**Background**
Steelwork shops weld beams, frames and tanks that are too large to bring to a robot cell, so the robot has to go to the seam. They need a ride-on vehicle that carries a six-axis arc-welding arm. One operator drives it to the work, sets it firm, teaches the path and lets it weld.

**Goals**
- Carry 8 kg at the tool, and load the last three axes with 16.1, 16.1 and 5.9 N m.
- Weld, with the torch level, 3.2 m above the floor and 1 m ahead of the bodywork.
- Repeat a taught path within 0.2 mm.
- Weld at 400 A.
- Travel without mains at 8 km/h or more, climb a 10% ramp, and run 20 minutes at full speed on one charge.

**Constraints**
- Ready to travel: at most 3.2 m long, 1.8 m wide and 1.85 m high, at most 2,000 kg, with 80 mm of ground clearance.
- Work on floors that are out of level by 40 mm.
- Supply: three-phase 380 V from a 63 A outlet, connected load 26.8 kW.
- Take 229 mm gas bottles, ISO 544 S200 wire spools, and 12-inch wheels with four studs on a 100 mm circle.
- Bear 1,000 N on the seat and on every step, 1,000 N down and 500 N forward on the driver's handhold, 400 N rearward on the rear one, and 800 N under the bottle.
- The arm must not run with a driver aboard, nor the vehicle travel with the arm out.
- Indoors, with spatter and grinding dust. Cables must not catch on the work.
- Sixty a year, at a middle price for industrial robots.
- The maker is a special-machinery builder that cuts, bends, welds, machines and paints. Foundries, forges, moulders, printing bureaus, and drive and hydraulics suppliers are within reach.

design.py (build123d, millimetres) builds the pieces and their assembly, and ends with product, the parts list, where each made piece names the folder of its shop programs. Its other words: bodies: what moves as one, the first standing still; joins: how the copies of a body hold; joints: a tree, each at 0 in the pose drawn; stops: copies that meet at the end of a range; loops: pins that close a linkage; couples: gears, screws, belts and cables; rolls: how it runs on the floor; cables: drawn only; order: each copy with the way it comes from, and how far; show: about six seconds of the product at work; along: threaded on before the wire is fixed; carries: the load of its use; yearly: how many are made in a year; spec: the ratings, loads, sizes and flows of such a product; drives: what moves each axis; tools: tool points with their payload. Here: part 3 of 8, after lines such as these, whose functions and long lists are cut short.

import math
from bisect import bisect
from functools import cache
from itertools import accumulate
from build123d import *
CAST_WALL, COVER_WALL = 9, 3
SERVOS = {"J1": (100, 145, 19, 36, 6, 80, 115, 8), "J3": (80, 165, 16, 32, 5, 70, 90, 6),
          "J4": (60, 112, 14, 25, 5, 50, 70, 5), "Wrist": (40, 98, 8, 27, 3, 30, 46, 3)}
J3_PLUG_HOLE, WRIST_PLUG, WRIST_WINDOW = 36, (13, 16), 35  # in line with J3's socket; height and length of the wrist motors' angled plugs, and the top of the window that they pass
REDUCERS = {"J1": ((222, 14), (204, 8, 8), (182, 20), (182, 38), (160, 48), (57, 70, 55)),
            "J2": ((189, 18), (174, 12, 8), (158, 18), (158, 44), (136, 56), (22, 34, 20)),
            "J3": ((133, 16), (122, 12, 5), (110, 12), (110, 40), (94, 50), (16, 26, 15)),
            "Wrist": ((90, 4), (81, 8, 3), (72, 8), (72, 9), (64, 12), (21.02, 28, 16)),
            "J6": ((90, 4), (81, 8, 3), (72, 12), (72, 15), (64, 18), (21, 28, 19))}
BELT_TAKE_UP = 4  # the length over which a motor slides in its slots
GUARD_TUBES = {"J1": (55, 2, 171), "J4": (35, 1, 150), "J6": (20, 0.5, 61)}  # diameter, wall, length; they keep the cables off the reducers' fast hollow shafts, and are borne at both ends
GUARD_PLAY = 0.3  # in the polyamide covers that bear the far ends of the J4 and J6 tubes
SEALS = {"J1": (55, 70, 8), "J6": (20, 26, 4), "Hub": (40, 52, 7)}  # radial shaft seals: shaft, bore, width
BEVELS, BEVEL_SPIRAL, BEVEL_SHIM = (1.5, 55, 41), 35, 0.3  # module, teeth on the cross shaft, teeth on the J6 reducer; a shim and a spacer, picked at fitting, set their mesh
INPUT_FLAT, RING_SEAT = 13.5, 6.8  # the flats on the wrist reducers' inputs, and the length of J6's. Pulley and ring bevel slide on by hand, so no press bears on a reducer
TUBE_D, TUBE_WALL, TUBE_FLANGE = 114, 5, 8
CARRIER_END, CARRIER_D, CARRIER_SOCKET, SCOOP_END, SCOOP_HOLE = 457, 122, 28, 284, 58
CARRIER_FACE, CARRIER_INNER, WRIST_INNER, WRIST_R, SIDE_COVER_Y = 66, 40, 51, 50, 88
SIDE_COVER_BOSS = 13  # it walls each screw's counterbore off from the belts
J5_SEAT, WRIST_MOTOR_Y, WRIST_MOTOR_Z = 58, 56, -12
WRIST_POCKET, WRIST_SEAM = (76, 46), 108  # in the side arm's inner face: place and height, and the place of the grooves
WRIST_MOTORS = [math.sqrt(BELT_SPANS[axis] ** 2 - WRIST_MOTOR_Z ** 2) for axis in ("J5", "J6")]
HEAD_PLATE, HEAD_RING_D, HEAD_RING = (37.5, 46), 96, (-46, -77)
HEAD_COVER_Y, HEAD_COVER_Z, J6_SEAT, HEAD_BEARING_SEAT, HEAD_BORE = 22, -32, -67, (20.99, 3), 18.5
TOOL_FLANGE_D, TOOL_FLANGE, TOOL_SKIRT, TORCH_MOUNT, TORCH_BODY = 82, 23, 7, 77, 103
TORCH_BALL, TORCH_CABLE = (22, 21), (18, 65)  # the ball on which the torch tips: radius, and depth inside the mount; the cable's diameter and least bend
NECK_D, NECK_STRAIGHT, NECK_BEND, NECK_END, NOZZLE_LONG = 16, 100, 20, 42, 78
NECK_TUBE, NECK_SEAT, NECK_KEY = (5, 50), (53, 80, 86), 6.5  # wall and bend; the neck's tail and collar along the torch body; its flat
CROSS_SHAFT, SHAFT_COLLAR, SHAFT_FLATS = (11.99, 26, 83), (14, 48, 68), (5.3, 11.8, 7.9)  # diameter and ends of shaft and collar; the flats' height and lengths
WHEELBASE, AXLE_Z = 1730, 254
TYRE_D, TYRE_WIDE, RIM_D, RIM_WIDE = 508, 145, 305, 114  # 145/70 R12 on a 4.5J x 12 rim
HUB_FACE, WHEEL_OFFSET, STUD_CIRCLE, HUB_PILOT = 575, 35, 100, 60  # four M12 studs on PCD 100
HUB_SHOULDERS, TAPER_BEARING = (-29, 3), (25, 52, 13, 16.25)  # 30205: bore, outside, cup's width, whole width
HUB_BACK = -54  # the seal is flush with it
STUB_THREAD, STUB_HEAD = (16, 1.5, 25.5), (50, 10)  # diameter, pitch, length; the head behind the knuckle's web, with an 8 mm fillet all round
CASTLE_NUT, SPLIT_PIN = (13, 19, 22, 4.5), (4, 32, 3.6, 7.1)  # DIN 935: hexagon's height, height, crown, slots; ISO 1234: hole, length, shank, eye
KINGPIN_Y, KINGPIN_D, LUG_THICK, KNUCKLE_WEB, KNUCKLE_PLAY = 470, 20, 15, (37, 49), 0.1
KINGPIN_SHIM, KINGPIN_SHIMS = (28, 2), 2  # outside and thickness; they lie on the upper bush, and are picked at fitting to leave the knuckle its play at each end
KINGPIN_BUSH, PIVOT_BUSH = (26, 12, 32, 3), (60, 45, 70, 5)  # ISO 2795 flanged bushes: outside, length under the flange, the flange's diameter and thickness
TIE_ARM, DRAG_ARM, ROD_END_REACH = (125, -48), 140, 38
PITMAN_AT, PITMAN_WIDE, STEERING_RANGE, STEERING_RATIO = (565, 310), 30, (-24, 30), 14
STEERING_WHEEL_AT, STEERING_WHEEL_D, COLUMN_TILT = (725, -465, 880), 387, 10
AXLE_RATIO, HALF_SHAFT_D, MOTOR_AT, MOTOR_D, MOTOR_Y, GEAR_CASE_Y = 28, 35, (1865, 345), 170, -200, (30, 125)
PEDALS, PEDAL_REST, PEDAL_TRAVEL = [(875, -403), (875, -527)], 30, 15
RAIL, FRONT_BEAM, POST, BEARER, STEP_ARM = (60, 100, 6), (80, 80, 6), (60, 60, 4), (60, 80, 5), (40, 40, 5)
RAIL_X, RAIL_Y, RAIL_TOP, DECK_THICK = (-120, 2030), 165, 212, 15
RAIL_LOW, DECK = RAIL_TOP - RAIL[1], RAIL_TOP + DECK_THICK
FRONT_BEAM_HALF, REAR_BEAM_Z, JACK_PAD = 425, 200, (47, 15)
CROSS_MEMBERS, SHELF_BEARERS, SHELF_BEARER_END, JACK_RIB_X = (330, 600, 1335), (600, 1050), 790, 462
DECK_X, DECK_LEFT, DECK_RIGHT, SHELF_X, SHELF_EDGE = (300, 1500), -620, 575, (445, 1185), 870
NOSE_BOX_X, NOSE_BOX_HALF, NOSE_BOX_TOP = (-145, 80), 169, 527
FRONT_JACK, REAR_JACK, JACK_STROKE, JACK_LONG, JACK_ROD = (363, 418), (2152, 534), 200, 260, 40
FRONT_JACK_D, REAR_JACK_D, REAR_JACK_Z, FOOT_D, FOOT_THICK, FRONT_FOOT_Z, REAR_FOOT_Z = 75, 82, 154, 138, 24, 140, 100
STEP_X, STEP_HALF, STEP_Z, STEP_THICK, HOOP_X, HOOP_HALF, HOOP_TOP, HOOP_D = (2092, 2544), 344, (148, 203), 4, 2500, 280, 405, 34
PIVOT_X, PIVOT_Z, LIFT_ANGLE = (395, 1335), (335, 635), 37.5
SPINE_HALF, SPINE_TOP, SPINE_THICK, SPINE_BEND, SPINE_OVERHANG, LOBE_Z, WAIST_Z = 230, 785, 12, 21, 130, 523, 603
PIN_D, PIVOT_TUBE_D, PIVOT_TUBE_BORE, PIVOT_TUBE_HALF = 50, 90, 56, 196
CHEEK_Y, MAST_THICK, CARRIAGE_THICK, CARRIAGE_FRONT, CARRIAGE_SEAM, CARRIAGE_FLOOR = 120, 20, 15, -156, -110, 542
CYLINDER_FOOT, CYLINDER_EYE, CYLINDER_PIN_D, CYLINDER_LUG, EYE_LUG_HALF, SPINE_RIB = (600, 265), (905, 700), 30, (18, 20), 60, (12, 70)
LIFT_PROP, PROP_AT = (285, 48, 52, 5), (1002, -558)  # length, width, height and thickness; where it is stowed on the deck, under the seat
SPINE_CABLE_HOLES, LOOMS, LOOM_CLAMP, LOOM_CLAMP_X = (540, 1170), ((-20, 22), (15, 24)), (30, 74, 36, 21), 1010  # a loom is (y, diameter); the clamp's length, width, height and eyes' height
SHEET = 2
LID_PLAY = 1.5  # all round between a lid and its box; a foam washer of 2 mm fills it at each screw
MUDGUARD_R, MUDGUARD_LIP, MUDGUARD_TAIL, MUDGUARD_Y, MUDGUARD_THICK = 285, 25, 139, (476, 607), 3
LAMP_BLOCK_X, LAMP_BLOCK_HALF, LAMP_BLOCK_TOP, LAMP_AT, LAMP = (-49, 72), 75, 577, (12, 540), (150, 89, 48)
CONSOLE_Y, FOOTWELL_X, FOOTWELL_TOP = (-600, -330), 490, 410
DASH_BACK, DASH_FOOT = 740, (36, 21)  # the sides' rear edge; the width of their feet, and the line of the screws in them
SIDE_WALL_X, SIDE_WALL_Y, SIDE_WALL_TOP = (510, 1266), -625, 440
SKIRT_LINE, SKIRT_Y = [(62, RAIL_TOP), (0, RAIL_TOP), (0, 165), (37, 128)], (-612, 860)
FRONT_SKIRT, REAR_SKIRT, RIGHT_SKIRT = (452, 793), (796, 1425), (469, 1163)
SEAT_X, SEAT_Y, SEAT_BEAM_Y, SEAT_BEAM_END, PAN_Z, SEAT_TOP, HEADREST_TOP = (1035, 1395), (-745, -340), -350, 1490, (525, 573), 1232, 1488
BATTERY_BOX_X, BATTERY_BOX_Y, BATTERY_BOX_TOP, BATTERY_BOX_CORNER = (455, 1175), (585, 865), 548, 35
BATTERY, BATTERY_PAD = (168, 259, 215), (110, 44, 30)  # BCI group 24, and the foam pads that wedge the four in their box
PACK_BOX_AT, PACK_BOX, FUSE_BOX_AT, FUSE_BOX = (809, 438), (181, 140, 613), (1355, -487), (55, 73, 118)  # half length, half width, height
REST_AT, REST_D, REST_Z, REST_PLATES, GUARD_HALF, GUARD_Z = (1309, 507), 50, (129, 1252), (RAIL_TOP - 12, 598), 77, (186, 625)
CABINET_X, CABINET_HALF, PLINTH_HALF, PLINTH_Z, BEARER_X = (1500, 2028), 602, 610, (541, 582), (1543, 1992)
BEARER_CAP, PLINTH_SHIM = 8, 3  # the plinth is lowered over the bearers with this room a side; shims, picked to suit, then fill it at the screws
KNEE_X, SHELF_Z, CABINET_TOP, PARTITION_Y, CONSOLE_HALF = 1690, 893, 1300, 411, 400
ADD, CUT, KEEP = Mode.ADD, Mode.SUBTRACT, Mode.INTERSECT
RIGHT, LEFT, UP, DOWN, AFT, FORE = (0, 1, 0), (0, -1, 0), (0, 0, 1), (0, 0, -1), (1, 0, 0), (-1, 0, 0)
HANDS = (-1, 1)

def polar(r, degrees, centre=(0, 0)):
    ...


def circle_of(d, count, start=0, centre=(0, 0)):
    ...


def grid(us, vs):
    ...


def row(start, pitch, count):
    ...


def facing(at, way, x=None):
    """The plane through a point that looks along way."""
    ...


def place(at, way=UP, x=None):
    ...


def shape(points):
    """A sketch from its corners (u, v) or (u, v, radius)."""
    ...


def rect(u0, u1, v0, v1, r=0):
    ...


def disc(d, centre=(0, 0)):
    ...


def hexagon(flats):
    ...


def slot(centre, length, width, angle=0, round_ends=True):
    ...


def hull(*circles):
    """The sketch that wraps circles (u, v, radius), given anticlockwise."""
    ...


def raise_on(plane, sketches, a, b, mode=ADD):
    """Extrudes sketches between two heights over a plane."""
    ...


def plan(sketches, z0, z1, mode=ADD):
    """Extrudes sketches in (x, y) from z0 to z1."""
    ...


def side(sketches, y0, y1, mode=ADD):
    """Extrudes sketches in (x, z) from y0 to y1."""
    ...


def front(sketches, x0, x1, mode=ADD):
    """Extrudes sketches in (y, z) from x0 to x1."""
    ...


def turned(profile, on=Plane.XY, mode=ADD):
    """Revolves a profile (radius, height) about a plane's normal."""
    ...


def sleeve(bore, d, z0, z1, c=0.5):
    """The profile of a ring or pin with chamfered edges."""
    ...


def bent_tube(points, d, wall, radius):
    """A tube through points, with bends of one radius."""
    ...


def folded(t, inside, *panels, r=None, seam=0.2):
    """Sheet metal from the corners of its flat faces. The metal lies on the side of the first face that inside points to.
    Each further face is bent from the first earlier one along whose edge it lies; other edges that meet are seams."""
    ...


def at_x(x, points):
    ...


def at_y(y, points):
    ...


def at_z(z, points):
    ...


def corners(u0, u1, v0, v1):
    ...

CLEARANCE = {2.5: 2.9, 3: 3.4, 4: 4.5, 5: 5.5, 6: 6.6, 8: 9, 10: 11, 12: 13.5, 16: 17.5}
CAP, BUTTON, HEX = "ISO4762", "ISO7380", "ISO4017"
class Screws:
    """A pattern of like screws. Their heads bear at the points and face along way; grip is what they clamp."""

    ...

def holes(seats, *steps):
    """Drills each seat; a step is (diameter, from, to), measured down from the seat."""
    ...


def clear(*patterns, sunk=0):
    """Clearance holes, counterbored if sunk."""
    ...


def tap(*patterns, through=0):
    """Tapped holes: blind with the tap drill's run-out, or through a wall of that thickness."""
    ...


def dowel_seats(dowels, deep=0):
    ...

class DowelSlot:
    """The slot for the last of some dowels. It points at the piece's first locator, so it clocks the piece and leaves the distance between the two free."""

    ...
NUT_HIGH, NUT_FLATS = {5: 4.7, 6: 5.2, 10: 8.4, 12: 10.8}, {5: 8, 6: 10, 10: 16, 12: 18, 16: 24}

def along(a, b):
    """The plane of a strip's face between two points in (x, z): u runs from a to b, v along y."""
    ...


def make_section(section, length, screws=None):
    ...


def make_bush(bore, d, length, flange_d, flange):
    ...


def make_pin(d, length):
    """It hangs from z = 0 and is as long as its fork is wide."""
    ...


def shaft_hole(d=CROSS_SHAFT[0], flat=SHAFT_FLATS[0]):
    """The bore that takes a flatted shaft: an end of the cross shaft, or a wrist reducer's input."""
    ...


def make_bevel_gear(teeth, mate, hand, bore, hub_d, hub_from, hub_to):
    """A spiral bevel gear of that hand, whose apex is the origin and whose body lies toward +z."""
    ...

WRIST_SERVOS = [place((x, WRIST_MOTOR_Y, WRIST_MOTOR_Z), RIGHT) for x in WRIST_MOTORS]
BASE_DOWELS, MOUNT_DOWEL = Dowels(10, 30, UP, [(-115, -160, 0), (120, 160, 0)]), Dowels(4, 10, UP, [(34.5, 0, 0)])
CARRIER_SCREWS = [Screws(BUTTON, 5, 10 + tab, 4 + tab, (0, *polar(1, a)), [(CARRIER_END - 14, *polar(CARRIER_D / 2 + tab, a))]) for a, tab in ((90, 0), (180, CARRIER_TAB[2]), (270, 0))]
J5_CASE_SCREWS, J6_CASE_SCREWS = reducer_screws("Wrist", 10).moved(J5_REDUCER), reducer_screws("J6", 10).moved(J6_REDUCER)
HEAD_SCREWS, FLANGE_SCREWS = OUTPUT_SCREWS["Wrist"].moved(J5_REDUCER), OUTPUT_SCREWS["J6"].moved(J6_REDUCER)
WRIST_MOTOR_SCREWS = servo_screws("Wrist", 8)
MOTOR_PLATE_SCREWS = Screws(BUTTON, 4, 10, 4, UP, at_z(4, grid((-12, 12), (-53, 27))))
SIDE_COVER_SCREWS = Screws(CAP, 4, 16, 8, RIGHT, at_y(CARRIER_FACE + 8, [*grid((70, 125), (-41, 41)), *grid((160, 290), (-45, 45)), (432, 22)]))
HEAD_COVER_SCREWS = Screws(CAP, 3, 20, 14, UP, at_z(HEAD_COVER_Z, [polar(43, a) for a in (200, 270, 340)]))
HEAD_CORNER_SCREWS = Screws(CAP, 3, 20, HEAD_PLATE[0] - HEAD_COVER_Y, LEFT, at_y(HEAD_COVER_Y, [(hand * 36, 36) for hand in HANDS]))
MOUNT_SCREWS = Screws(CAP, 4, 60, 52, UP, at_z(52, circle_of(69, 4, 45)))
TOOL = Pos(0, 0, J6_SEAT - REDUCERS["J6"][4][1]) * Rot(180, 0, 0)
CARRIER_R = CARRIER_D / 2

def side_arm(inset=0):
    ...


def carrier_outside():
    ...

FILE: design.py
@cache
def carrier_scoop():
    """The open side, in which the torch cable bends, with the pocket and the two grooves in its wall."""
    with BuildPart() as part:
        plan(shape([(-60, -70), (SCOOP_END, -70), (SCOOP_END - 4, CARRIER_INNER, 40), (150, CARRIER_INNER, 10), (135, WRIST_INNER, 10), (-60, WRIST_INNER)]), -70, 70)
        (pocket, high), seam = WRIST_POCKET, WRIST_SEAM
        side([slot((pocket, 0), high, 8, 90), *(slot((seam, hand * WRIST_R), high, 5, 90) for hand in HANDS)], WRIST_INNER, WRIST_INNER + 2.5)
    return part.part


@cache
def carrier_room():
    with BuildPart() as part:
        turned([(0, SCOOP_END - 25), (SCOOP_HOLE / 2, SCOOP_END - 25), (SCOOP_HOLE / 2, SCOOP_END + 7), (CARRIER_R - 6.5, SCOOP_END + 7, 4), (CARRIER_R - 6.5, CARRIER_END + 30), (0, CARRIER_END + 30)], facing((0, 0, 0), AFT))
        plan(rect(SCOOP_END, CARRIER_END - CARRIER_SOCKET, WRIST_MOTOR_Y - 9, 70), -70, 70, CUT)
        side(rect(WRIST_MOTORS[0] - 26, WRIST_MOTORS[1] + 26, WRIST_MOTOR_Z - 22, WRIST_WINDOW, 5), 0, 90)
        side(rect(155, SCOOP_END - 25, -38, 38, 10), CARRIER_INNER + 7, 90)
    return part.part


MOTOR_BAY = (WRIST_MOTORS[0] - 28, WRIST_MOTORS[1] + 26, WRIST_MOTOR_Z - 34, WRIST_MOTOR_Z + 59)


@cache
def make_wrist_carrier():
    with BuildPart() as part:
        add(carrier_outside())
        add([carrier_scoop(), carrier_room()], mode=CUT)
        front(disc(TUBE_D + 0.1), CARRIER_END - CARRIER_SOCKET, CARRIER_END, CUT)
        side(rect(*MOTOR_BAY, 6), WRIST_MOTOR_Y, CARRIER_FACE, CUT)
        side(disc(REDUCERS["Wrist"][2][0]), WRIST_INNER, CARRIER_FACE, CUT)
        side(disc(REDUCERS["Wrist"][0][0] + 1), WRIST_INNER - 1, J5_SEAT, CUT)
        tap(J5_CASE_SCREWS, through=CARRIER_FACE - J5_SEAT)
        tap(MOTOR_PLATE_SCREWS.moved(*WRIST_SERVOS), SIDE_COVER_SCREWS)
        clear(*CARRIER_SCREWS)
    return part.part


@cache
def make_motor_plate():
    with BuildPart() as part:
        plan(rect(-22, 22, -58, 33, 5), 0, 4)
        plan(disc(SERVOS["Wrist"][5] + 0.3), 0, 4, CUT)
        plan([slot((s.origin.X, s.origin.Y), CLEARANCE[4] + BELT_TAKE_UP, CLEARANCE[4]) for s in MOTOR_PLATE_SCREWS.seats], 0, 4, CUT)
        tap(WRIST_MOTOR_SCREWS, through=4)
    return part.part


@cache
def make_side_cover(x0, x1):
    with BuildPart() as room:
        side(side_arm(12), CARRIER_FACE, SIDE_COVER_Y - COVER_WALL)
        side([disc(SIDE_COVER_BOSS, (s.origin.X, s.origin.Z)) for s in SIDE_COVER_SCREWS.seats], CARRIER_FACE, SIDE_COVER_Y, CUT)
    with BuildPart() as part:
        side(side_arm(), CARRIER_FACE, SIDE_COVER_Y)
        fillet(part.faces().sort_by(Axis.Y)[-1].edges(), 17)
        add(room.part, mode=CUT)
        clear(SIDE_COVER_SCREWS, sunk=20)
        side(rect(x0, x1, -70, 70), 0, 100, KEEP)
    return part.part


@cache
def make_wrist_cover():
    return make_side_cover(-60, 139.7)


@cache
def make_belt_cover():
    return make_side_cover(140.3, CARRIER_END)


# ================================================================ Wrist head and torch
J6_SEAL_Z, J6_INPUT_END, BEVEL_BACK = HEAD_COVER_Z - 2.5, J6_SEAT + REDUCERS["J6"][5][2], HEAD_PLATE[0] - 0.2


def head_outline(low):
    return shape([(-WRIST_R + 2, low), (WRIST_R - 2, low), (WRIST_R - 2, WRIST_R - 2, 26), (-WRIST_R + 2, WRIST_R - 2, 26)])


def head_footprint():
    r = HEAD_RING_D / 2
    return shape([(-r, -r, r - 0.01), (r, -r, r - 0.01), (r, r), (-r, r)])


@cache
def make_wrist_head():
    with BuildPart() as part:
        plan(head_footprint(), *HEAD_RING[::-1])
        side(head_outline(HEAD_RING[0]), *HEAD_PLATE)
        plan(disc(REDUCERS["J6"][0][0] + 1), HEAD_RING[1], J6_SEAT, CUT)
        plan(disc(REDUCERS["J6"][2][0]), J6_SEAT, HEAD_RING[0], CUT)
        side(disc(HEAD_BEARING_SEAT[0]), HEAD_PLATE[1] - HEAD_BEARING_SEAT[1], HEAD_PLATE[1], CUT)
        side(disc(HEAD_BORE), *HEAD_PLATE, CUT)
        clear(HEAD_SCREWS, sunk=4)
        tap(J6_CASE_SCREWS, HEAD_COVER_SCREWS)
        tap(HEAD_CORNER_SCREWS, through=HEAD_PLATE[1] - HEAD_PLATE[0])
    return part.part


@cache
def make_head_cover():
    """Bedded in liquid gasket, it closes the bevel gears' grease room; it bears the guard tube over a lip seal, and its rounded mouth keeps the torch cable off the tube's edge."""
    tube, seat, wide = SEALS["J6"]
    with BuildPart() as part:
        side(head_outline(HEAD_RING[0]), HEAD_COVER_Y, HEAD_PLATE[0])
        chamfer(part.faces().sort_by(Axis.Y)[0].edges().filter_by(lambda e: e.center().Z > HEAD_RING[0] + 1), 3)
        plan(shape([(-48, -48, 47.99), (48, -48, 47.99), (48, HEAD_COVER_Y + 4), (-48, HEAD_COVER_Y + 4)]), HEAD_RING[0], HEAD_COVER_Z)
        for x in (-33, 29):
            front(shape([(HEAD_COVER_Y + 1, HEAD_COVER_Z - 1), (-16, HEAD_COVER_Z - 1), (12, HEAD_COVER_Z + 14, 30), (HEAD_COVER_Y + 1, 14)]), x, x + 4)
        side(shape([(-45, HEAD_RING[0]), (45, HEAD_RING[0]), (45, 45, 23), (-45, 45, 23)]), HEAD_COVER_Y + 3, HEAD_PLATE[0], CUT)
        side([disc(14, (hand * 38, 38)) & head_outline(HEAD_RING[0]) for hand in HANDS], HEAD_COVER_Y + 3, HEAD_PLATE[0])
        plan(disc(74), HEAD_RING[0], J6_SEAL_Z, CUT)
        plan(disc(seat + 8), HEAD_COVER_Z, HEAD_COVER_Z + 7)
        lip, bore = J6_SEAL_Z + wide, tube / 2 - GUARD_TUBES["J6"][1]
        turned([(0, J6_SEAL_Z), (seat / 2, J6_SEAL_Z), (seat / 2, lip), ((tube + GUARD_PLAY) / 2, lip), ((tube + GUARD_PLAY) / 2, lip + 2), (bore, lip + 2), (bore, HEAD_COVER_Z + 7, 3),
                (bore + 4, HEAD_COVER_Z + 7), (bore + 4, HEAD_COVER_Z + 8), (0, HEAD_COVER_Z + 8)], mode=CUT)
        clear(HEAD_COVER_SCREWS, HEAD_CORNER_SCREWS)
    return part.part


@cache
def make_cross_shaft():
    """Its collar lies between the two bearings; the bevel gear and the pulley are driven by its flats."""
    d, low, high = CROSS_SHAFT
    with BuildPart() as part:
        turned(sleeve(0, d, low, high))
        turned(sleeve(0, *SHAFT_COLLAR, 0.3))
        for z0, z1 in ((low, low + SHAFT_FLATS[1]), (high - SHAFT_FLATS[2], high)):
            plan(rect(SHAFT_FLATS[0], d, -d, d), z0, z1, CUT)
    return part.part


@cache
def make_shaft_bevel():
    with BuildPart() as part:
        add(make_bevel_gear(BEVELS[1], BEVELS[2], 1, 6, 18, CROSS_SHAFT[1], BEVEL_BACK))
        plan(shaft_hole(), 26, 38, CUT)
    return part.part


@cache
def make_ring_bevel():
    """Its flat drives the reducer's input; oil-tolerant retaining compound holds it, and the mesh pushes it onto its shim."""
    bore, shaft, _ = REDUCERS["J6"][5]
    with BuildPart() as part:
        add(make_bevel_gear(BEVELS[2], BEVELS[1], -1, bore, 36, 39, 54.5))
        plan(shaft_hole(shaft, INPUT_FLAT), -J6_INPUT_END - BEVEL_SHIM, 58, CUT)
    return part.part


@cache
def make_bevel_spacer():
    """Faced to length at fitting, it sets the bevels' backlash and takes their thrust to the bearing."""
    with BuildPart() as part:
        turned(sleeve(12.05, 15, BEVEL_BACK, HEAD_PLATE[1] - HEAD_BEARING_SEAT[1], 0.2))
    return part.part


@cache
def make_tool_flange():
    bore, pilot = GUARD_TUBES["J6"][0] / 2 + 0.05, REDUCERS["J6"][4][0] / 2 + 0.015
    skirt = REDUCERS["J6"][3][0] / 2 + 1
    with BuildPart() as part:
        turned([(bore, 0), (pilot, 0), (pilot, -1.7), (pilot + 0.3, -2), (skirt, -2), (skirt, -TOOL_SKIRT), (TOOL_FLANGE_D / 2 - 1, -TOOL_SKIRT), (TOOL_FLANGE_D / 2, 1 - TOOL_SKIRT),
                (TOOL_FLANGE_D / 2, TOOL_FLANGE - 1), (TOOL_FLANGE_D / 2 - 1, TOOL_FLANGE), (25.5, TOOL_FLANGE), (25, TOOL_FLANGE - 0.5), (25, 5), (bore, 5)])
        clear(FLANGE_SCREWS.seen_from(TOOL))
        tap(MOUNT_SCREWS.moved(Pos(0, 0, TOOL_FLANGE)))
        dowel_seats(MOUNT_DOWEL.moved(Pos(0, 0, TOOL_FLANGE)), TOOL_FLANGE + 2.5)
    return part.part


@cache
def make_torch_mount():
    """The collision mount: the torch tips 10 degrees in its ball seat, against springs, and a switch then stops the robot. Springs, detent and switch are not drawn"""
    ball, centre = TORCH_BALL[0], TORCH_MOUNT - TORCH_BALL[1]
    with BuildPart() as part:
        turned([(12, -4), (24.5, -4), (24.98, -3.5), (24.98, 0), (39, 0), (40, 1), (40, 38), (39.5, 38.5), (39.5, 51), (38.5, 52), (30, 52), (30, TORCH_MOUNT - 8), (24, TORCH_MOUNT), (20, TORCH_MOUNT), (16, centre + 13),
                (16, centre - 13), (18, centre - 20), (18, 4)])
        add(Pos(0, 0, centre) * Solid.make_sphere(ball + 0.02), mode=CUT)
        clear(MOUNT_SCREWS)
        DowelSlot(MOUNT_DOWEL, (0, 0, 0)).cut()
    return part.part


def neck_tail(play=0):
    return disc(NECK_D + 2 * play) & rect(-NECK_D, NECK_D, -NECK_D, NECK_KEY + play)


@cache
def make_torch_body():
    """The flexible torch cable comes down through J6 and ends in an insulated swivel at the centre of the ball, so the torch tips freely and nothing live is bare.
    Two cores in that cable reach the mount's switch over the swivel's slip rings."""
    (tail, collar, _), (ball, deep), cable = NECK_SEAT, TORCH_BALL, TORCH_CABLE[0] / 2
    with BuildPart() as part:
        add(Pos(0, 0, -deep) * Solid.make_sphere(ball))
        turned([(0, -deep), (12, -deep), (12, 1), (18, 5), (18, tail - 2), (15, tail - 2), (15, collar - 1), (14, collar), (0, collar)])
        turned([(0, -deep - ball), (ball, -deep - ball), (ball, -deep - 17), (cable + 3, -deep - 17), (cable, -deep - 6), (cable, -deep), (3, -deep), (3, collar), (0, collar)], mode=CUT)
        plan(neck_tail(0.03), tail - 0.5, collar, CUT)
    return part.part


@cache
def make_neck_nut():
    """It draws the neck's collar onto the torch body."""
    tail, collar, shoulder = NECK_SEAT
    with BuildPart() as part:
        turned([(15, tail), (23, tail), (24, tail + 1), (24, 88), (23, 89), (17, 89), (17, TORCH_BODY - 1), (16, TORCH_BODY), (NECK_D / 2 + 0.05, TORCH_BODY), (NECK_D / 2 + 0.05, shoulder), (15, shoulder)])
    return part.part


NECK_POINTS = [(0, 0, NECK_SEAT[1] - TORCH_BODY), (0, 0, NECK_STRAIGHT), (0, -NECK_END * math.sin(math.radians(NECK_BEND)), NECK_STRAIGHT + NECK_END * math.cos(math.radians(NECK_BEND)))]
TORCH_NECK = TOOL * Pos(0, 0, TOOL_FLANGE + TORCH_MOUNT + TORCH_BODY)
NECK_MOUTH = Pos(NECK_POINTS[2]) * Rot(NECK_BEND, 0, 0)
TORCH_TIP = TORCH_NECK * NECK_MOUTH


@cache
def make_torch_neck():
    # Wire liner, insulating sleeve and the O-ring on its tail are not drawn
    tail, collar, shoulder = (z - TORCH_BODY for z in NECK_SEAT)
    with BuildPart() as part:
        bent_tube(NECK_POINTS, NECK_D, *NECK_TUBE)
        plan(neck_tail() - disc(6), tail, collar)
        turned(sleeve(6, 26, collar, shoulder, 0))
        holes([Plane(NECK_MOUTH)], (12, -1, 12))
    return part.part


@cache
def make_tip_holder():
    with BuildPart() as part:
        turned([(3, -10), (5.5, -10), (6, -9.5), (6, 0), (7, 0), (7, 6), (6, 6), (6, 19), (5.5, 20), (4, 20), (4, 10), (3, 10)])
        front(disc(2, (0, 8)), -7, 7, CUT)
    return part.part


@cache
def make_contact_tip():
    with BuildPart() as part:
        turned([(0.7, 12), (4, 12), (4, 20), (5, 20), (5, 42), (2.5, 52), (0.7, 52)])
    return part.part


@cache
def make_nozzle():
    with BuildPart() as part:
        turned([(NECK_D / 2 + 0.15, -24), (11, -24), (12, -23), (12, 10), (9.5, NOZZLE_LONG - 24), (8, NOZZLE_LONG - 24), (8, 6), (7, 6), (7, 0), (NECK_D / 2 + 0.15, 0)])
    return part.part


# ================================================================ Places and screws of the carrier
ACROSS, UPRIGHT, TURNED_ROUND = Rot(0, 0, 90), Rot(0, -90, 0), Rot(0, 0, 180)
PLINTH, SHELF = PLINTH_Z[1], SHELF_Z + 4
BEARER_LOW, BEARER_HALF = PLINTH - 4 - BEARER[1], PLINTH_HALF - 4 - PLINTH_SHIM - BEARER_CAP
REAR_BEAM_BACK, REAR_BEAM_HALF = RAIL_X[1] + RAIL[0], REAR_JACK[1] - sum(JACK_PAD)
FRONT_BEAM_TOP = RAIL_TOP + FRONT_BEAM[1]
KINGPIN_SHIM_Z = FRONT_BEAM_TOP + LUG_THICK + KINGPIN_BUSH[3]
KNUCKLE_Z = (RAIL_TOP - LUG_THICK - KINGPIN_BUSH[3] - KNUCKLE_PLAY, KINGPIN_SHIM_Z + KINGPIN_SHIMS * KINGPIN_SHIM[1] + KNUCKLE_PLAY)
DRAG_Y, DRAG_Z, TIE_Z = DRAG_ARM - KINGPIN_Y, KNUCKLE_Z[0] - LUG_THICK - 8, KNUCKLE_Z[1] + LUG_THICK + 8
COLUMN = Pos(STEERING_WHEEL_AT) * Rot(0, COLUMN_TILT, 0)
REST, PACK, FUSES = Pos(*REST_AT, 0), Pos(*PACK_BOX_AT, DECK), Pos(*FUSE_BOX_AT, DECK)
RAILS = [Pos(RAIL_X[0], hand * RAIL_Y, RAIL_TOP - RAIL[1] / 2) for hand in HANDS]

STEP_ARMS = [Pos(REAR_BEAM_BACK, hand * RAIL_Y, STEP_Z[1] - STEP_THICK - STEP_ARM[1] / 2) for hand in HANDS]
SKIRTS = {"Front skirt": (Pos(FRONT_SKIRT[0], SKIRT_Y[0], 0), FRONT_SKIRT[1] - FRONT_SKIRT[0]), "Rear skirt": (Pos(REAR_SKIRT[0], SKIRT_Y[0], 0), REAR_SKIRT[1] - REAR_SKIRT[0])}


def wheel_place(x, hand):
    """On the hub's face, looking outward."""
    return place((x, hand * HUB_FACE, AXLE_Z), (0, hand, 0))


def flipped(hand, x, y, z, t):
    """The place of a level plate drawn for the right side; on the left it is turned over."""
    return Pos(x, y, z) if hand > 0 else Pos(x, -y, z + t) * Rot(180, 0, 0)


def swung(hand, x, t):
    """The place of a cross plate drawn for the right side; on the left it is turned round."""
    return Pos(x, 0, 0) if hand > 0 else Pos(x + t, 0, 0) * TURNED_ROUND


def axle_bolts(hand):
    return Screws(HEX, 12, 25, 12, UP, at_z(RAIL_TOP + 27, AXLE_PADS[hand > 0::2]))


SKIRT_LUG = (50, 28, 10)  # welded under the deck, behind the right skirt: width, height, thickness
RIGHT_SKIRT_SCREWS = Screws(BUTTON, 6, 12, 3, RIGHT, at_y(SKIRT_Y[1], [(RIGHT_SKIRT[0] + 35, RAIL_TOP - 13), (RIGHT_SKIRT[1] - 35, RAIL_TOP - 13)]))


def skirt_screws(length):
    return Screws(BUTTON, 6, 12, 3, DOWN, at_z(RAIL_TOP - 3, [(50, 50), (length - 50, 50)]))


def box_screws(box):
    return Screws(BUTTON, 6, 12, SHEET, UP, at_z(SHEET, [(hand * 0.6 * box[0], 16 - box[1]) for hand in HANDS]))


def lid_screws(box):
    return Screws(BUTTON, 5, 10, SHEET + LID_PLAY, LEFT, [(0, -box[1] - SHEET - LID_PLAY, box[2] - 13)])


NOSE_SCREWS = Screws(BUTTON, 6, 10, SHEET, DOWN, at_z(-RAIL[1] / 2 - SHEET, [(15, 0), (40, 0)]))
NOSE_LID_SCREWS = Screws(BUTTON, 5, 16, 6, UP, at_z(NOSE_BOX_TOP + 6, grid((-118, 55), (5 - NOSE_BOX_HALF, NOSE_BOX_HALF - 5))))
STEP_SCREWS = Screws(BUTTON, 5, 10, STEP_THICK, UP, at_z(STEP_ARM[1] / 2 + STEP_THICK, [(x, 0) for x in (120, 250, 380)]))
AXLE_PADS = grid((WHEELBASE - 70, WHEELBASE + 70), (-RAIL_Y, RAIL_Y))
FRONT_JACK_BOLTS = Screws(HEX, 10, 25, 12, UP, at_z(0, circle_of(102, 4, 45)))
REAR_JACK_BOLTS = Screws(HEX, 12, 25, 12, AFT, at_x(12 - JACK_PAD[0], grid((-55, 55), (26, 76))))
FRONT_JACKS = [Pos(FRONT_JACK[0], hand * FRONT_JACK[1], DECK + 12) for hand in HANDS]
REAR_JACKS = [Pos(REAR_JACK[0], hand * REAR_JACK[1], REAR_JACK_Z) * Rot(0, 0, 90 * hand) for hand in HANDS]
FOOT_SCREW = Screws(CAP, 12, 25, 10, DOWN, [(0, 0, FOOT_THICK - 10)])
STEERING_GEAR_BOLTS = Screws(HEX, 10, 25, 12, UP, at_z(DECK + 12, grid((540, 675), (-520, -400))))
STEERING_WHEEL_SCREW = Screws(CAP, 8, 20, 6, UP, [(0, 0, -24)])
PEDAL_SCREWS = Screws(BUTTON, 6, 16, 8, UP, at_z(8, [(-165, 0), (38, 0)]))
DASH_SCREWS = Screws(BUTTON, 8, 12, 3, UP, at_z(DECK + 3, [(FOOTWELL_X - 18, y) for y in (-570, -465, -360)]))
DASH_SIDES = [Pos(0, y, 0) for y in (CONSOLE_Y[0], CONSOLE_Y[1] - 3)]
DASH_FOOT_SCREWS = Screws(BUTTON, 8, 16, 3, UP, at_z(DECK + 3, [(x, DASH_FOOT[1]) for x in (FOOTWELL_X + 24, DASH_BACK - 56, DASH_BACK - 18)]))
SIDE_WALL_SCREWS = Screws(BUTTON, 8, 12, 4, UP, at_z(DECK + 4, [(x, SIDE_WALL_Y + 24) for x in (790, 1010, 1230)]))
TREAD_SCREWS = Screws(BUTTON, 6, 10, 4, LEFT, at_y(SIDE_WALL_Y - 4, [(190, 244), (222, 244)]))
SEAT_SCREWS = Screws(HEX, 8, 16, 4, DOWN, at_z(PAN_Z[1] - 4, grid((1085, 1345), (-665, -420))))
BATTERY_BOX_SCREWS = Screws(BUTTON, 6, 12, 3, UP, at_z(DECK + 3, grid((BATTERY_BOX_X[0] + 15, BATTERY_BOX_X[1] - 15), (615, 805))))
BATTERY_Y = BATTERY_BOX_Y[0] + BATTERY[1] / 2
BATTERY_RODS = Screws(CAP, 6, 250, 238, UP, at_z(DECK + 238, [(BATTERY_BOX_X[0] + 14, BATTERY_Y), (BATTERY_BOX_X[1] - 14, BATTERY_Y)]))
FRAME_EARTH_BOLT = Screws(BUTTON, 6, 10, 1, UP, [(1465, 400, DECK + 1)])
PACK_SCREWS = Screws(HEX, 8, 16, 6, UP, at_z(6, grid((-150, 150), (-70, 70))))
FUSE_SCREWS = Screws(BUTTON, 6, 12, 4, UP, at_z(4, [(-36, 0), (36, 0)]))
PROP = Pos(*PROP_AT, DECK)
PROP_SCREWS = Screws(BUTTON, 8, 16, LIFT_PROP[3], UP, at_z(LIFT_PROP[3], [(40, 0), (LIFT_PROP[0] - 40, 0)]))
PROP_KEEPER = Screws(CAP, 5, 50, LIFT_PROP[1] - LIFT_PROP[3], LEFT, [(LIFT_PROP[0] / 2, -LIFT_PROP[1] / 2, LIFT_PROP[2] - 7)])  # across the channel's mouth, behind the piston rod
REST_BOLTS = Screws(HEX, 10, 25, DECK_THICK, UP, at_z(DECK, grid((-52, 52), (-40, 40))))
PLINTH_SCREWS = [Screws(BUTTON, 8, 16, 4 + PLINTH_SHIM, (0, hand, 0), at_y(hand * PLINTH_HALF, [(x, 558) for x in BEARER_X])) for hand in HANDS]
GUSSET_BOLTS, LAMP_BLOCK_BOLTS = [(245, 452), (282, 430)], [(LAMP_AT[1] - 35, 560), (LAMP_AT[1] + 35, 560)]
HANGER_PIVOT = (BEARER_X[0] + BEARER_X[1] - BEARER[0] - 5) / 2 - 2.5
HANGER_BOLTS = [(1535, 474), (2 * HANGER_PIVOT + 5 - 1535, 474)]
BEARERS = [Pos(x, -BEARER_HALF, BEARER_LOW + BEARER[1] / 2) * ACROSS for x in BEARER_X]
LOOM_MIDDLE = (LOOMS[0][0] + LOOMS[1][0]) / 2 - 1
LOOM_CLAMPS = {"frame": Pos(BEARER_X[0], 0, BEARER_LOW) * Rot(0, 180, 0), "spine": Pos(LOOM_CLAMP_X, 0, SPINE_TOP)}
LOOM_CLAMP_SCREW = Screws(CAP, 5, 35, 28, UP, [(0, LOOM_MIDDLE, 28)])


# ================================================================ Frame
@cache
def make_rail():
    return make_section(RAIL, RAIL_X[1] - RAIL_X[0], NOSE_SCREWS)


@cache
def make_cross_member():
    return make_section(RAIL, 2 * RAIL_Y - RAIL[0])


@cache
def make_front_beam():
    return make_section(FRONT_BEAM, 2 * FRONT_BEAM_HALF)


@cache
def make_rear_beam():
    return make_section(RAIL, 2 * REAR_BEAM_HALF)


@cache
def make_shelf_bearer():
    return make_section(POST, SHELF_BEARER_END - RAIL_Y - RAIL[0] / 2)


@cache
def make_cabinet_post():
    return make_section(POST, BEARER_LOW - RAIL_TOP)


@cache
def make_cabinet_bearer():
    return make_section(BEARER, 2 * BEARER_HALF, LOOM_CLAMP_SCREW.moved(LOOM_CLAMPS["frame"]).seen_from(BEARERS[0]))


@cache
def make_seat_post():
    return make_section(RAIL, PAN_Z[1] - RAIL[1] - DECK)


@cache
def make_seat_beam():
    return make_section(RAIL, SEAT_BEAM_END - SEAT_X[0] - 4)


@cache
def make_step_arm():
    return make_section(STEP_ARM, 430, STEP_SCREWS)


@cache
def make_tube_cap():
    with BuildPart() as part:
        front(rect(-RAIL[0] / 2, RAIL[0] / 2, -RAIL[1] / 2, RAIL[1] / 2, 2 * RAIL[2]), 0, 4)
    return part.part


@cache
def make_bearer_cap():
    with BuildPart() as part:
        side(rect(-BEARER[0] / 2, BEARER[0] / 2, BEARER_LOW, PLINTH - 9, 2 * BEARER[2]), 0, BEARER_CAP)
        tap(PLINTH_SCREWS[1].seen_from(Pos(BEARER_X[0], BEARER_HALF, 0)), through=BEARER_CAP)
    return part.part


def pitman_slot():
    """The slot in the deck, whose ends stop the steering at full lock."""
    drop = PITMAN_AT[1] - RAIL_TOP
    reach = [drop * math.tan(math.radians(abs(a))) + PITMAN_WIDE / 2 / math.cos(math.radians(a)) for a in STEERING_RANGE]
    return rect(PITMAN_AT[0] - reach[1], PITMAN_AT[0] + reach[0], DRAG_Y - 24, DRAG_Y - 4, 3)


@cache
def make_deck():
    (x0, x1), (rest_x, rest_y), notch = DECK_X, REST_AT, REST_D / 2 + 1
    with BuildPart() as part:
        plan(shape([(x0, -490, 20), (365, -520, 40), (450, DECK_LEFT, 40), (1440, DECK_LEFT, 10), (1440, -450, 10), (x1, -450, 10), (x1, 450, 10), (1440, 450, 10), (1440, DECK_RIGHT, 10),
                    (rest_x + notch, DECK_RIGHT, 5), (rest_x + notch, rest_y - notch, notch - 1), (rest_x - notch, rest_y - notch, notch - 1), (rest_x - notch, DECK_RIGHT, 5),
                    (SHELF_X[1], DECK_RIGHT, 10), (SHELF_X[1], SHELF_EDGE, 30), (SHELF_X[0], SHELF_EDGE, 30), (SHELF_X[0], DECK_RIGHT, 30), (x0, 490, 20)]), RAIL_TOP, DECK)
        plan([pitman_slot(), rect(760, 1150, -100, 100, 40), *(disc(JACK_ROD + 8, (FRONT_JACK[0], hand * FRONT_JACK[1])) for hand in HANDS)], RAIL_TOP, DECK, CUT)
        clear(REST_BOLTS.moved(REST))
        tap(FRONT_JACK_BOLTS.moved(*FRONT_JACKS), STEERING_GEAR_BOLTS, PEDAL_SCREWS.moved(*(Pos(*p, DECK) for p in PEDALS)), DASH_SCREWS, DASH_FOOT_SCREWS.moved(*DASH_SIDES), SIDE_WALL_SCREWS, BATTERY_BOX_SCREWS, BATTERY_RODS, FRAME_EARTH_BOLT,
            PROP_SCREWS.moved(PROP), PACK_SCREWS.moved(PACK), FUSE_SCREWS.moved(FUSES), box_screws(PACK_BOX).moved(PACK, PACK * TURNED_ROUND), box_screws(FUSE_BOX).moved(FUSES, FUSES * TURNED_ROUND),
            *(skirt_screws(length).moved(at) for at, length in SKIRTS.values()), through=DECK_THICK)
    return part.part


@cache
def make_jack_rib():
    inner = RAIL_Y + RAIL[0] / 2
    with BuildPart() as part:
        front(shape([(inner, RAIL_LOW + 5), (380, RAIL_LOW + 5, 20), (490, 185, 10), (490, RAIL_TOP), (inner, RAIL_TOP)]), 0, 15)
        front(rect(-DRAG_Y - 22, -DRAG_Y + 28, DRAG_Z - 20, DRAG_Z + 30, 10), 0, 15, CUT)
    return part.part


@cache
def make_jack_pad():
    with BuildPart() as part:
        side(rect(RAIL_X[1], REAR_JACK[0] + 70, REAR_BEAM_Z - RAIL[1] / 2, REAR_BEAM_Z + RAIL[1] / 2, 2 * RAIL[2]), 0, JACK_PAD[1])
        tap(REAR_JACK_BOLTS.moved(REAR_JACKS[1]).seen_from(Pos(0, REAR_BEAM_HALF, 0)), through=JACK_PAD[1])
    return part.part


@cache
def make_axle_pad():
    with BuildPart() as part:
        plan(rect(-30, 30, -20, 20, 4), 0, 15)
        plan(disc(axle_bolts(1).d), 0, 15, CUT)
    return part.part


@cache
def make_kingpin_lug():
    with BuildPart() as part:
        plan(hull((0, 0, 32), (-16, -122, 8), (16, -122, 8)), 0, LUG_THICK)
        plan(disc(KINGPIN_BUSH[0]), 0, LUG_THICK, CUT)
    return part.part


@cache
def make_nose_side():
    (x0, x1), half = NOSE_BOX_X, FRONT_BEAM[0] / 2 + 0.5
    with BuildPart() as part:
        side(shape([(RAIL_X[0] + 10, RAIL_TOP), (-half, RAIL_TOP), (-half, FRONT_BEAM_TOP), (half, FRONT_BEAM_TOP), (half, RAIL_TOP), (x1, RAIL_TOP), (x1, NOSE_BOX_TOP), (x0, NOSE_BOX_TOP), (x0, 330, 20)]), 0, 10)
        side(disc(30, (8, 489)), 0, 10, CUT)
        tap(NOSE_LID_SCREWS.seen_from(Pos(0, NOSE_BOX_HALF - 10, 0)))
    return part.part


@cache
def make_nose_lid():
    with BuildPart() as part:
        plan(rect(NOSE_BOX_X[0] - 2, NOSE_BOX_X[1] + 6, -NOSE_BOX_HALF - 2, NOSE_BOX_HALF + 2, 10), NOSE_BOX_TOP, NOSE_BOX_TOP + 6)
        clear(NOSE_LID_SCREWS)
    return part.part


@cache
def make_nose_gusset():
    with BuildPart() as part:
        front(shape([(NOSE_BOX_HALF, 355), (281, 390, 20), (312, 432, 15), (262, 472, 15), (NOSE_BOX_HALF, 472)]), 0, 8)
        front([disc(8, p) for p in GUSSET_BOLTS], 0, 8, CUT)
    return part.part


@cache
def make_rear_support():
    top = REAR_BEAM_Z + RAIL[1] / 2
    with BuildPart() as part:
        side(shape([(1950, RAIL_TOP), (RAIL_X[1], RAIL_TOP), (RAIL_X[1], top), (REAR_BEAM_BACK + 1, top), (REAR_BEAM_BACK + 1, STEP_Z[1] + 3), (2160, STEP_Z[1] + 3, 5), (2160, 264, 20), (2070, 430, 20), (2070, BEARER_LOW, 5), (1962, BEARER_LOW)]), 0, 10)
    return part.part


@cache
def make_mast_cheek():
    with BuildPart() as part:
        side(hull((1200, DECK + 10, 10), (1470, DECK + 10, 10), (PIVOT_X[1], PIVOT_Z[1], 72)), 0, MAST_THICK)
        side([disc(PIVOT_TUBE_D + 0.4, (PIVOT_X[1], z)) for z in PIVOT_Z], 0, MAST_THICK, CUT)
    return part.part


@cache
def make_mast_web():
    with BuildPart() as part:
        front(rect(-CHEEK_Y, CHEEK_Y, DECK, 420), 0, 12)
    return part.part


@cache
def make_cylinder_foot_lug():
    x, z = CYLINDER_FOOT
    with BuildPart() as part:
        side(hull((x - 45, DECK + 5, 5), (x + 45, DECK + 5, 5), (x, z, 32)), 0, CYLINDER_LUG[1])
        side(disc(CYLINDER_PIN_D + 0.2, CYLINDER_FOOT), 0, CYLINDER_LUG[1], CUT)
    return part.part


@cache
def make_seat_pan():
    (x0, x1), (low, top), inner, outer = SEAT_X, PAN_Z, SEAT_BEAM_Y - RAIL[0] / 2, SEAT_Y[0] + 10
    with BuildPart() as part:
        folded(4, DOWN, at_z(top, corners(x0, x1, outer, inner)), at_y(outer, corners(x0, x1, low, top)), *(at_x(x, [(outer, top), (inner, top), (inner, top - RAIL[1] + 12), (outer, low)]) for x in SEAT_X))
        clear(SEAT_SCREWS)
    return part.part


@cache
def make_right_hanger():
    x, y, z = BEARER_X[0] - BEARER[0] / 2 - 5, MUDGUARD_Y[1] + MUDGUARD_THICK + 5, HANGER_BOLTS[0][1] - 26
    with BuildPart() as part:
        folded(5, AFT, at_x(x, corners(MUDGUARD_Y[0], y, z, PLINTH_Z[0] - 6)), at_y(y, [(x, z), (x + 26, z), (x + 62, z + 36, 6), (x + 62, z + 50, 6), (x, z + 50)]))
        side(disc(CLEARANCE[6], HANGER_BOLTS[0]), y - 5, y, CUT)
    return part.part


@cache
def make_left_hanger():
    with BuildPart() as part:
        mirror(make_right_hanger(), Plane.XZ)
    return part.part


# ================================================================ Steering and front hubs
def knuckle_plate(outline, eye=None):
    plan(shape([(35, KNUCKLE_WEB[1]), (-35, KNUCKLE_WEB[1]), *outline]), 0, LUG_THICK)
    plan([disc(KINGPIN_D), *[disc(12, eye or (0, 0))] * bool(eye)], 0, LUG_THICK, CUT)


@cache
def make_track_arm():
    x, y = TIE_ARM
    with BuildPart() as part:
        knuckle_plate([(-35, -28, 28), (x + 13, y - 20, 16), (x + 21, y + 12, 14), (35, 14, 20)], TIE_ARM)
    return part.part


@cache
def make_drag_arm():
    with BuildPart() as part:
        knuckle_plate([(-35, -10, 40), (-16, -DRAG_ARM - 17, 15), (16, -DRAG_ARM - 17, 15), (35, -10, 40)], (0, -DRAG_ARM))
    return part.part


@cache
def make_knuckle_foot():
    with BuildPart() as part:
        knuckle_plate([(-35, -32, 30), (35, -32, 30)])
    return part.part


@cache
def make_knuckle_web():
    with BuildPart() as part:
        side(rect(-35, 35, *KNUCKLE_Z), 0, KNUCKLE_WEB[1] - KNUCKLE_WEB[0])
        side(disc(SEALS["Hub"][0] + 0.4, (0, AXLE_Z)), 0, KNUCKLE_WEB[1] - KNUCKLE_WEB[0], CUT)
    return part.part


KINGPIN_LONG = KNUCKLE_Z[1] - KNUCKLE_Z[0] + 2 * LUG_THICK
OUTER_CONE = HUB_SHOULDERS[1] + TAPER_BEARING[3]
STUB_SHOULDER = OUTER_CONE - 2
STUB_END = STUB_SHOULDER + STUB_THREAD[2]
HUB_NUT_Z = OUTER_CONE + 3
SPLIT_PIN_Z = HUB_NUT_Z + CASTLE_NUT[0] + CASTLE_NUT[3] / 2


@cache
def make_kingpin():
    return make_pin(KINGPIN_D - 0.05, KINGPIN_LONG)


@cache
def make_kingpin_bush():
    return make_bush(KINGPIN_D + 0.05, KINGPIN_BUSH[0] + 0.05, *KINGPIN_BUSH[1:])


@cache
def make_stub_axle():
    """It goes through the knuckle's web from behind, at the full diameter of the seal's land; its head is welded there, away from the hub."""
    root, shoulder, r = KINGPIN_Y + KNUCKLE_WEB[0] - HUB_FACE, HUB_SHOULDERS[0] - TAPER_BEARING[3], TAPER_BEARING[0] / 2 - 0.01
    thread, land, head, back = STUB_THREAD[0] / 2, SEALS["Hub"][0] / 2, STUB_HEAD[0] / 2, root - STUB_HEAD[1]
    with BuildPart() as part:
        turned([(0, back), (head - 1, back), (head, back + 1), (head, root), (land, root), (land, shoulder - 1.5), (land - 1.5, shoulder), (r, shoulder), (r, STUB_SHOULDER - 1), (r - 1, STUB_SHOULDER), (thread, STUB_SHOULDER),
                (thread, STUB_END - 1), (thread - 1, STUB_END), (0, STUB_END)])
        front(disc(SPLIT_PIN[0], (0, SPLIT_PIN_Z)), -land, land, CUT)
    return part.part


@cache
def make_castle_nut():
    """It sets the taper bearings; backed off to the next slot, it is locked by the split pin."""
    body, high, crown, gap = CASTLE_NUT
    with BuildPart() as part:
        plan(hexagon(NUT_FLATS[STUB_THREAD[0]]), 0, body)
        plan(disc(crown), body, high)
        plan([slot((0, 0), 2 * crown, gap, a, False) for a in (0, 60, 120)], body, high, CUT)
        plan(disc(STUB_THREAD[0]), 0, high, CUT)
    return part.part


@cache
def make_split_pin():
    """Along x through the nut's crown: two legs of half-round wire, bent apart behind it."""
    (_, length, shank, eye), crown, gap, opened = SPLIT_PIN, CASTLE_NUT[2] / 2, 0.04, 100
    with BuildPart() as part:
        turned(sleeve(eye - shank, eye, -shank / 2 - 0.1, shank / 2 + 0.1, 0.7), Plane((crown + eye / 2, 0, 0)))
        for hand, long in zip(HANDS, (length, length + 4)):
            with BuildLine() as leg:
                straight = Line((crown + 1.2, hand * gap), (-crown, hand * gap))
                bend = JernArc(straight @ 1, straight % 1, shank, -hand * opened)
                Line(bend @ 1, bend @ 1 + bend % 1 * (long - straight.length - bend.length))
            sweep(Plane.YZ.offset(crown + 1.2) * (disc(shank) & rect(*sorted((hand * gap, hand * shank)), -shank, shank)), leg.line)
    return part.part


@cache
def make_bearing_cup():
    _, d, wide, _ = TAPER_BEARING
    with BuildPart() as part:
        turned([(20.4, 0), (d / 2 - 1, 0), (d / 2, 1), (d / 2, wide), (23.65, wide)])
    return part.part


@cache
def make_bearing_cone():
    bore, _, wide, whole = TAPER_BEARING
    with BuildPart() as part:
        turned([(bore / 2, 1.25), (20.67, 1.25), (23.61, wide), (23, wide + 1.5), (18.5, wide + 1.5), (18.5, whole), (bore / 2, whole)])
    return part.part


STUDS = circle_of(STUD_CIRCLE, 4)


def wheel_flange(on):
    """The flange, pilot and studs on which a wheel goes."""
    turned([(0, -10), (67, -10), (67, 0), (HUB_PILOT / 2, 0), (HUB_PILOT / 2, 27), (HUB_PILOT / 2 - 1, 28), (0, 28)], on)
    raise_on(on, [disc(12, p) for p in STUDS], 0, 24)
    raise_on(on, disc(TAPER_BEARING[1]), HUB_SHOULDERS[1], 28, CUT)


def stud_threads(*frames):
    return [{"male": True, "d": 12, "pitch": 1.75, "from": tuple((f * Pos(*p, 24)).position), "to": tuple((f * Pos(*p, 0)).position)} for f in frames for p in STUDS]


@cache
def make_front_hub():
    with BuildPart() as part:
        wheel_flange(Plane.XY)
        turned([(0, HUB_BACK), (34, HUB_BACK), (38, -10), (0, -10)])
        plan(disc(TAPER_BEARING[1]), HUB_BACK, HUB_SHOULDERS[0], CUT)
        plan(disc(44), HUB_BACK, 28, CUT)
    return part.part


@cache
def make_wheel_cap():
    r = TAPER_BEARING[1] / 2
    with BuildPart() as part:
        turned([(r - 1.5, 20), (r + 0.02, 20), (r + 0.02, 28), (r + 3, 28), (r + 3, 33, 2), (21.5, 33), (21.5, 46, 3), (0, 46), (0, 44.5), (20, 44.5), (20, 31.5), (r - 1.5, 31.5)])
    return part.part


@cache
def make_rim():
    r, inner, outer = RIM_D / 2, -WHEEL_OFFSET - RIM_WIDE / 2, RIM_WIDE / 2 - WHEEL_OFFSET
    with BuildPart() as part:
        turned([(r + 12, inner - 4), (r + 12, inner), (r, inner), (r, -70), (136, -60), (136, -15), (r, -2), (r, outer), (r + 12, outer), (r + 12, outer + 7, 3), (r + 4, outer + 7, 4), (r - 4, outer + 1, 4), (r - 4, 0, 4), (132, -13), (124, -11, 6),
                (98, 14, 8), (84, 16, 6), (72, 4, 4), (HUB_PILOT / 2 + 0.1, 4), (HUB_PILOT / 2 + 0.1, 0), (74, 0), (86, 12), (96, 10), (122, -15), (132, -17.5), (132, -62), (r - 4, -72), (r - 4, inner - 4)])
        plan([*(disc(36, p) for p in circle_of(220, 8, 22.5)), *(disc(13.5, p) for p in STUDS)], -20, 20, CUT)
    return part.part


@cache
def make_tyre():
    r, bead, half, rim = TYRE_D / 2, RIM_D / 2, TYRE_WIDE / 2, RIM_WIDE / 2
    outside = [(bead, rim), (bead + 12.5, rim), (bead + 16, half - 6, 6), (205, half + 1, 80), (r - 4, half - 7, 22), (r, 42), *(p for w in (33, 11) for p in ((r, w + 2), (r - 5, w + 1.5), (r - 5, w - 1.5), (r, w - 2)))]
    inside = [(r - 14, half - 18, 20), (205, half - 8, 60), (bead + 14, rim - 8), (bead, rim - 12)]
    mirrored = lambda points: [(p[0], -p[1], *p[2:]) for p in points[::-1]]
    with BuildPart() as part:
        turned([*outside, *mirrored(outside), *mirrored(inside), *inside], Plane.XY.offset(-WHEEL_OFFSET))
        sipes = [slot(polar(r - 4, a), 20, 1.5, a, False) for a in row(3.75, 7.5, 48)]
        plan(sipes, half - 14 - WHEEL_OFFSET, half - WHEEL_OFFSET, CUT)
    return part.part


@cache
def make_rod_end():
    """Rod end M12: the ball's bore runs along z, the stud along +x."""
    with BuildPart() as part:
        plan(disc(32), -6, 6)
        turned([(0, 12), (6, 12), (6, 53), (5, 54), (0, 54)], facing((0, 0, 0), AFT))
        Sphere(11.15, mode=CUT)
    return part.part


@cache
def make_rod_end_ball():
    with BuildPart() as part:
        Sphere(11.1)
        plan(disc(30), -8, 8, KEEP)
        plan(disc(12.05), -8, 8, CUT)
    return part.part


ROD_END_BOLT = Screws(HEX, 12, 30, 16, UP, [(0, 0, 8)])
TIE_Y = KINGPIN_Y + TIE_ARM[1]


@cache
def make_steering_rod(span):
    """Along x between two rod ends whose balls lie span apart."""
    with BuildPart() as part:
        front(disc(18), ROD_END_REACH, span - ROD_END_REACH)
        tap(Screws(CAP, 12, 20, 0, FORE, [(ROD_END_REACH, 0, 0)]), Screws(CAP, 12, 20, 0, AFT, [(span - ROD_END_REACH, 0, 0)]))
    return part.part


@cache
def make_tie_rod():
    return make_steering_rod(2 * TIE_Y)


@cache
def make_drag_link():
    return make_steering_rod(PITMAN_AT[0])


WORM_Z = (PITMAN_AT[1] - STEERING_WHEEL_AT[2]) / math.cos(math.radians(COLUMN_TILT))
PITMAN_BOLT = ROD_END_BOLT.moved(place((PITMAN_AT[0], DRAG_Y, DRAG_Z), RIGHT))


@cache
def make_steering_box():
    (x, z), y = PITMAN_AT, STEERING_WHEEL_AT[1]
    with BuildPart() as part:
        plan(rect(x - 40, x + 125, y - 70, y + 80, 12), DECK, DECK + 12)
        side(shape([(x - 15, DECK + 12), (x + 85, DECK + 12), (x + 70, z), (x - 30, z)]), y - 25, y + 25)
        side(disc(108, PITMAN_AT), y - 32, y + 32)
        side(disc(48, PITMAN_AT), y, DRAG_Y - 26)
        turned([(0, WORM_Z - 50), (30, WORM_Z - 50), (30, WORM_Z + 60), (20, WORM_Z + 75), (20, -62), (0, -62)], Plane(COLUMN))
        side(disc(97, PITMAN_AT), y - 10.1, y + 10.1, CUT)
        side(disc(28.1, PITMAN_AT), y - 24, DRAG_Y, CUT)
        turned([(0, WORM_Z - 40.1), (10.05, WORM_Z - 40.1), (10.05, WORM_Z + 39.9), (15.5, WORM_Z + 39.9), (15.5, WORM_Z + 50.1), (10.05, WORM_Z + 50.1), (10.05, 0), (0, 0)], Plane(COLUMN), CUT)
        clear(STEERING_GEAR_BOLTS)
    return part.part


@cache
def make_steering_shaft():
    with BuildPart() as part:
        turned([(0, WORM_Z - 40), (10, WORM_Z - 40), (10, WORM_Z + 40), (15, WORM_Z + 40), (15, WORM_Z + 50), (10, WORM_Z + 50), (10, -58), (0, -58)])
        plan(hexagon(16), -58, -30)
        tap(STEERING_WHEEL_SCREW)
    return part.part


@cache
def make_pitman_arm():
    (x, z), y, half = PITMAN_AT, STEERING_WHEEL_AT[1], PITMAN_WIDE / 2
    with BuildPart() as part:
        side(disc(96, PITMAN_AT), y - 10, y + 10)
        side(disc(28, PITMAN_AT), y - 23, DRAG_Y - 20)
        side([disc(48, PITMAN_AT), shape([(x - half, z), (x - half, DRAG_Z - half, half - 0.1), (x + half, DRAG_Z - half, half - 0.1), (x + half, z)])], DRAG_Y - 20, DRAG_Y - 8)
        tap(PITMAN_BOLT, through=12)
    return part.part


@cache
def make_steering_wheel():
    r = STEERING_WHEEL_D / 2 - 16
    with BuildPart() as part:
        Torus(r, 16)
        turned([(0, -58), (34, -58, 5), (44, -24), (44, -14, 4), (0, -14)])
        with BuildPart(mode=Mode.PRIVATE) as spoke:
            raise_on(along((25, -32), (r, 0)), rect(0, math.hypot(r - 25, 32), -17, 17), -6, 6)
            fillet(spoke.edges().filter_by(lambda e: e.length > 100), 4)
        add([Rot(0, 0, a) * spoke.part for a in (60, 180, 300)])
        plan(hexagon(16.1), -58, -30, CUT)
        clear(STEERING_WHEEL_SCREW, sunk=11)
    return part.part


def pedal_line(angle, out, up):
    """A point of the treadle, out from its hinge and up from its middle, when it stands at an angle."""
    return polar(up, 90 - angle, polar(out, 180 - angle, (0, 24)))


@cache
def make_pedal_base():
    pressed = PEDAL_REST - PEDAL_TRAVEL
    with BuildPart() as part:
        plan(rect(-178, 50, -35, 35, 8), 0, 8)
        for y in (-35, 26):
            side(hull((-14, 8, 4), (14, 8, 4), (0, 24, 11)), y, y + 9)
        side(disc(10, (0, 24)), -30, 30)
        side(shape([(-135, 8), (-80, 8), pedal_line(pressed, 85, 4), pedal_line(pressed, 130, 4)]), -20, 20)
        clear(PEDAL_SCREWS)
    return part.part


@cache
def make_treadle():
    with BuildPart() as part:
        side([disc(24, (0, 24)), shape([pedal_line(PEDAL_REST, *p) for p in ((0, 4), (165, 4), (165, 12), (0, 12))]), shape([(4, 18), (14, 8), (24, 8), (8, 31)])], -25.8, 25.8)
        side(disc(10.1, (0, 24)), -30, 30, CUT)
    return part.part


# ================================================================ Drive axle
REAR_HUBS = [wheel_place(WHEELBASE, hand) for hand in HANDS]
AXLE_AT = (WHEELBASE, AXLE_Z)
MOTOR_BOLTS = Screws(CAP, 10, 30, 12, LEFT, at_y(GEAR_CASE_Y[0] - 12, circle_of(MOTOR_D + 24, 4, 45, MOTOR_AT)))

@cache
def make_axle_case():
    y0, y1 = GEAR_CASE_Y
    with BuildPart() as part:
        side(disc(70, AXLE_AT), 62 - HUB_FACE, HUB_FACE - 62)
        side(hull((*AXLE_AT, 92), (*MOTOR_AT, MOTOR_D / 2 + 26)), y0, y1)
        for hand in HANDS:
            side(disc(204, AXLE_AT), hand * (HUB_FACE - 66), hand * (HUB_FACE - 60))
            plan(rect(WHEELBASE - 92, WHEELBASE + 92, hand * RAIL_Y - 22, hand * RAIL_Y + 22, 6), RAIL_TOP + 15, RAIL_TOP + 27)
        side(disc(HALF_SHAFT_D + 0.1, AXLE_AT), -HUB_FACE, HUB_FACE, CUT)
        side([disc(164, AXLE_AT), disc(164, MOTOR_AT)], y0 + 29.9, y1 - 29.9, CUT)
        side(disc(36.1, MOTOR_AT), y0, y1 - 15, CUT)
        clear(*map(axle_bolts, HANDS))
        tap(MOTOR_BOLTS)
    return part.part


@cache
def make_half_shafts():
    with BuildPart() as part:
        side(disc(HALF_SHAFT_D, AXLE_AT), -HUB_FACE, HUB_FACE)
        side(disc(162, AXLE_AT), GEAR_CASE_Y[0] + 30, GEAR_CASE_Y[1] - 30)
        for hub in REAR_HUBS:
            turned([(0, -16), (92, -16), (92, -58), (100, -58), (100, -10, 5), (0, -10)], Plane(hub))
            wheel_flange(Plane(hub))
    return part.part
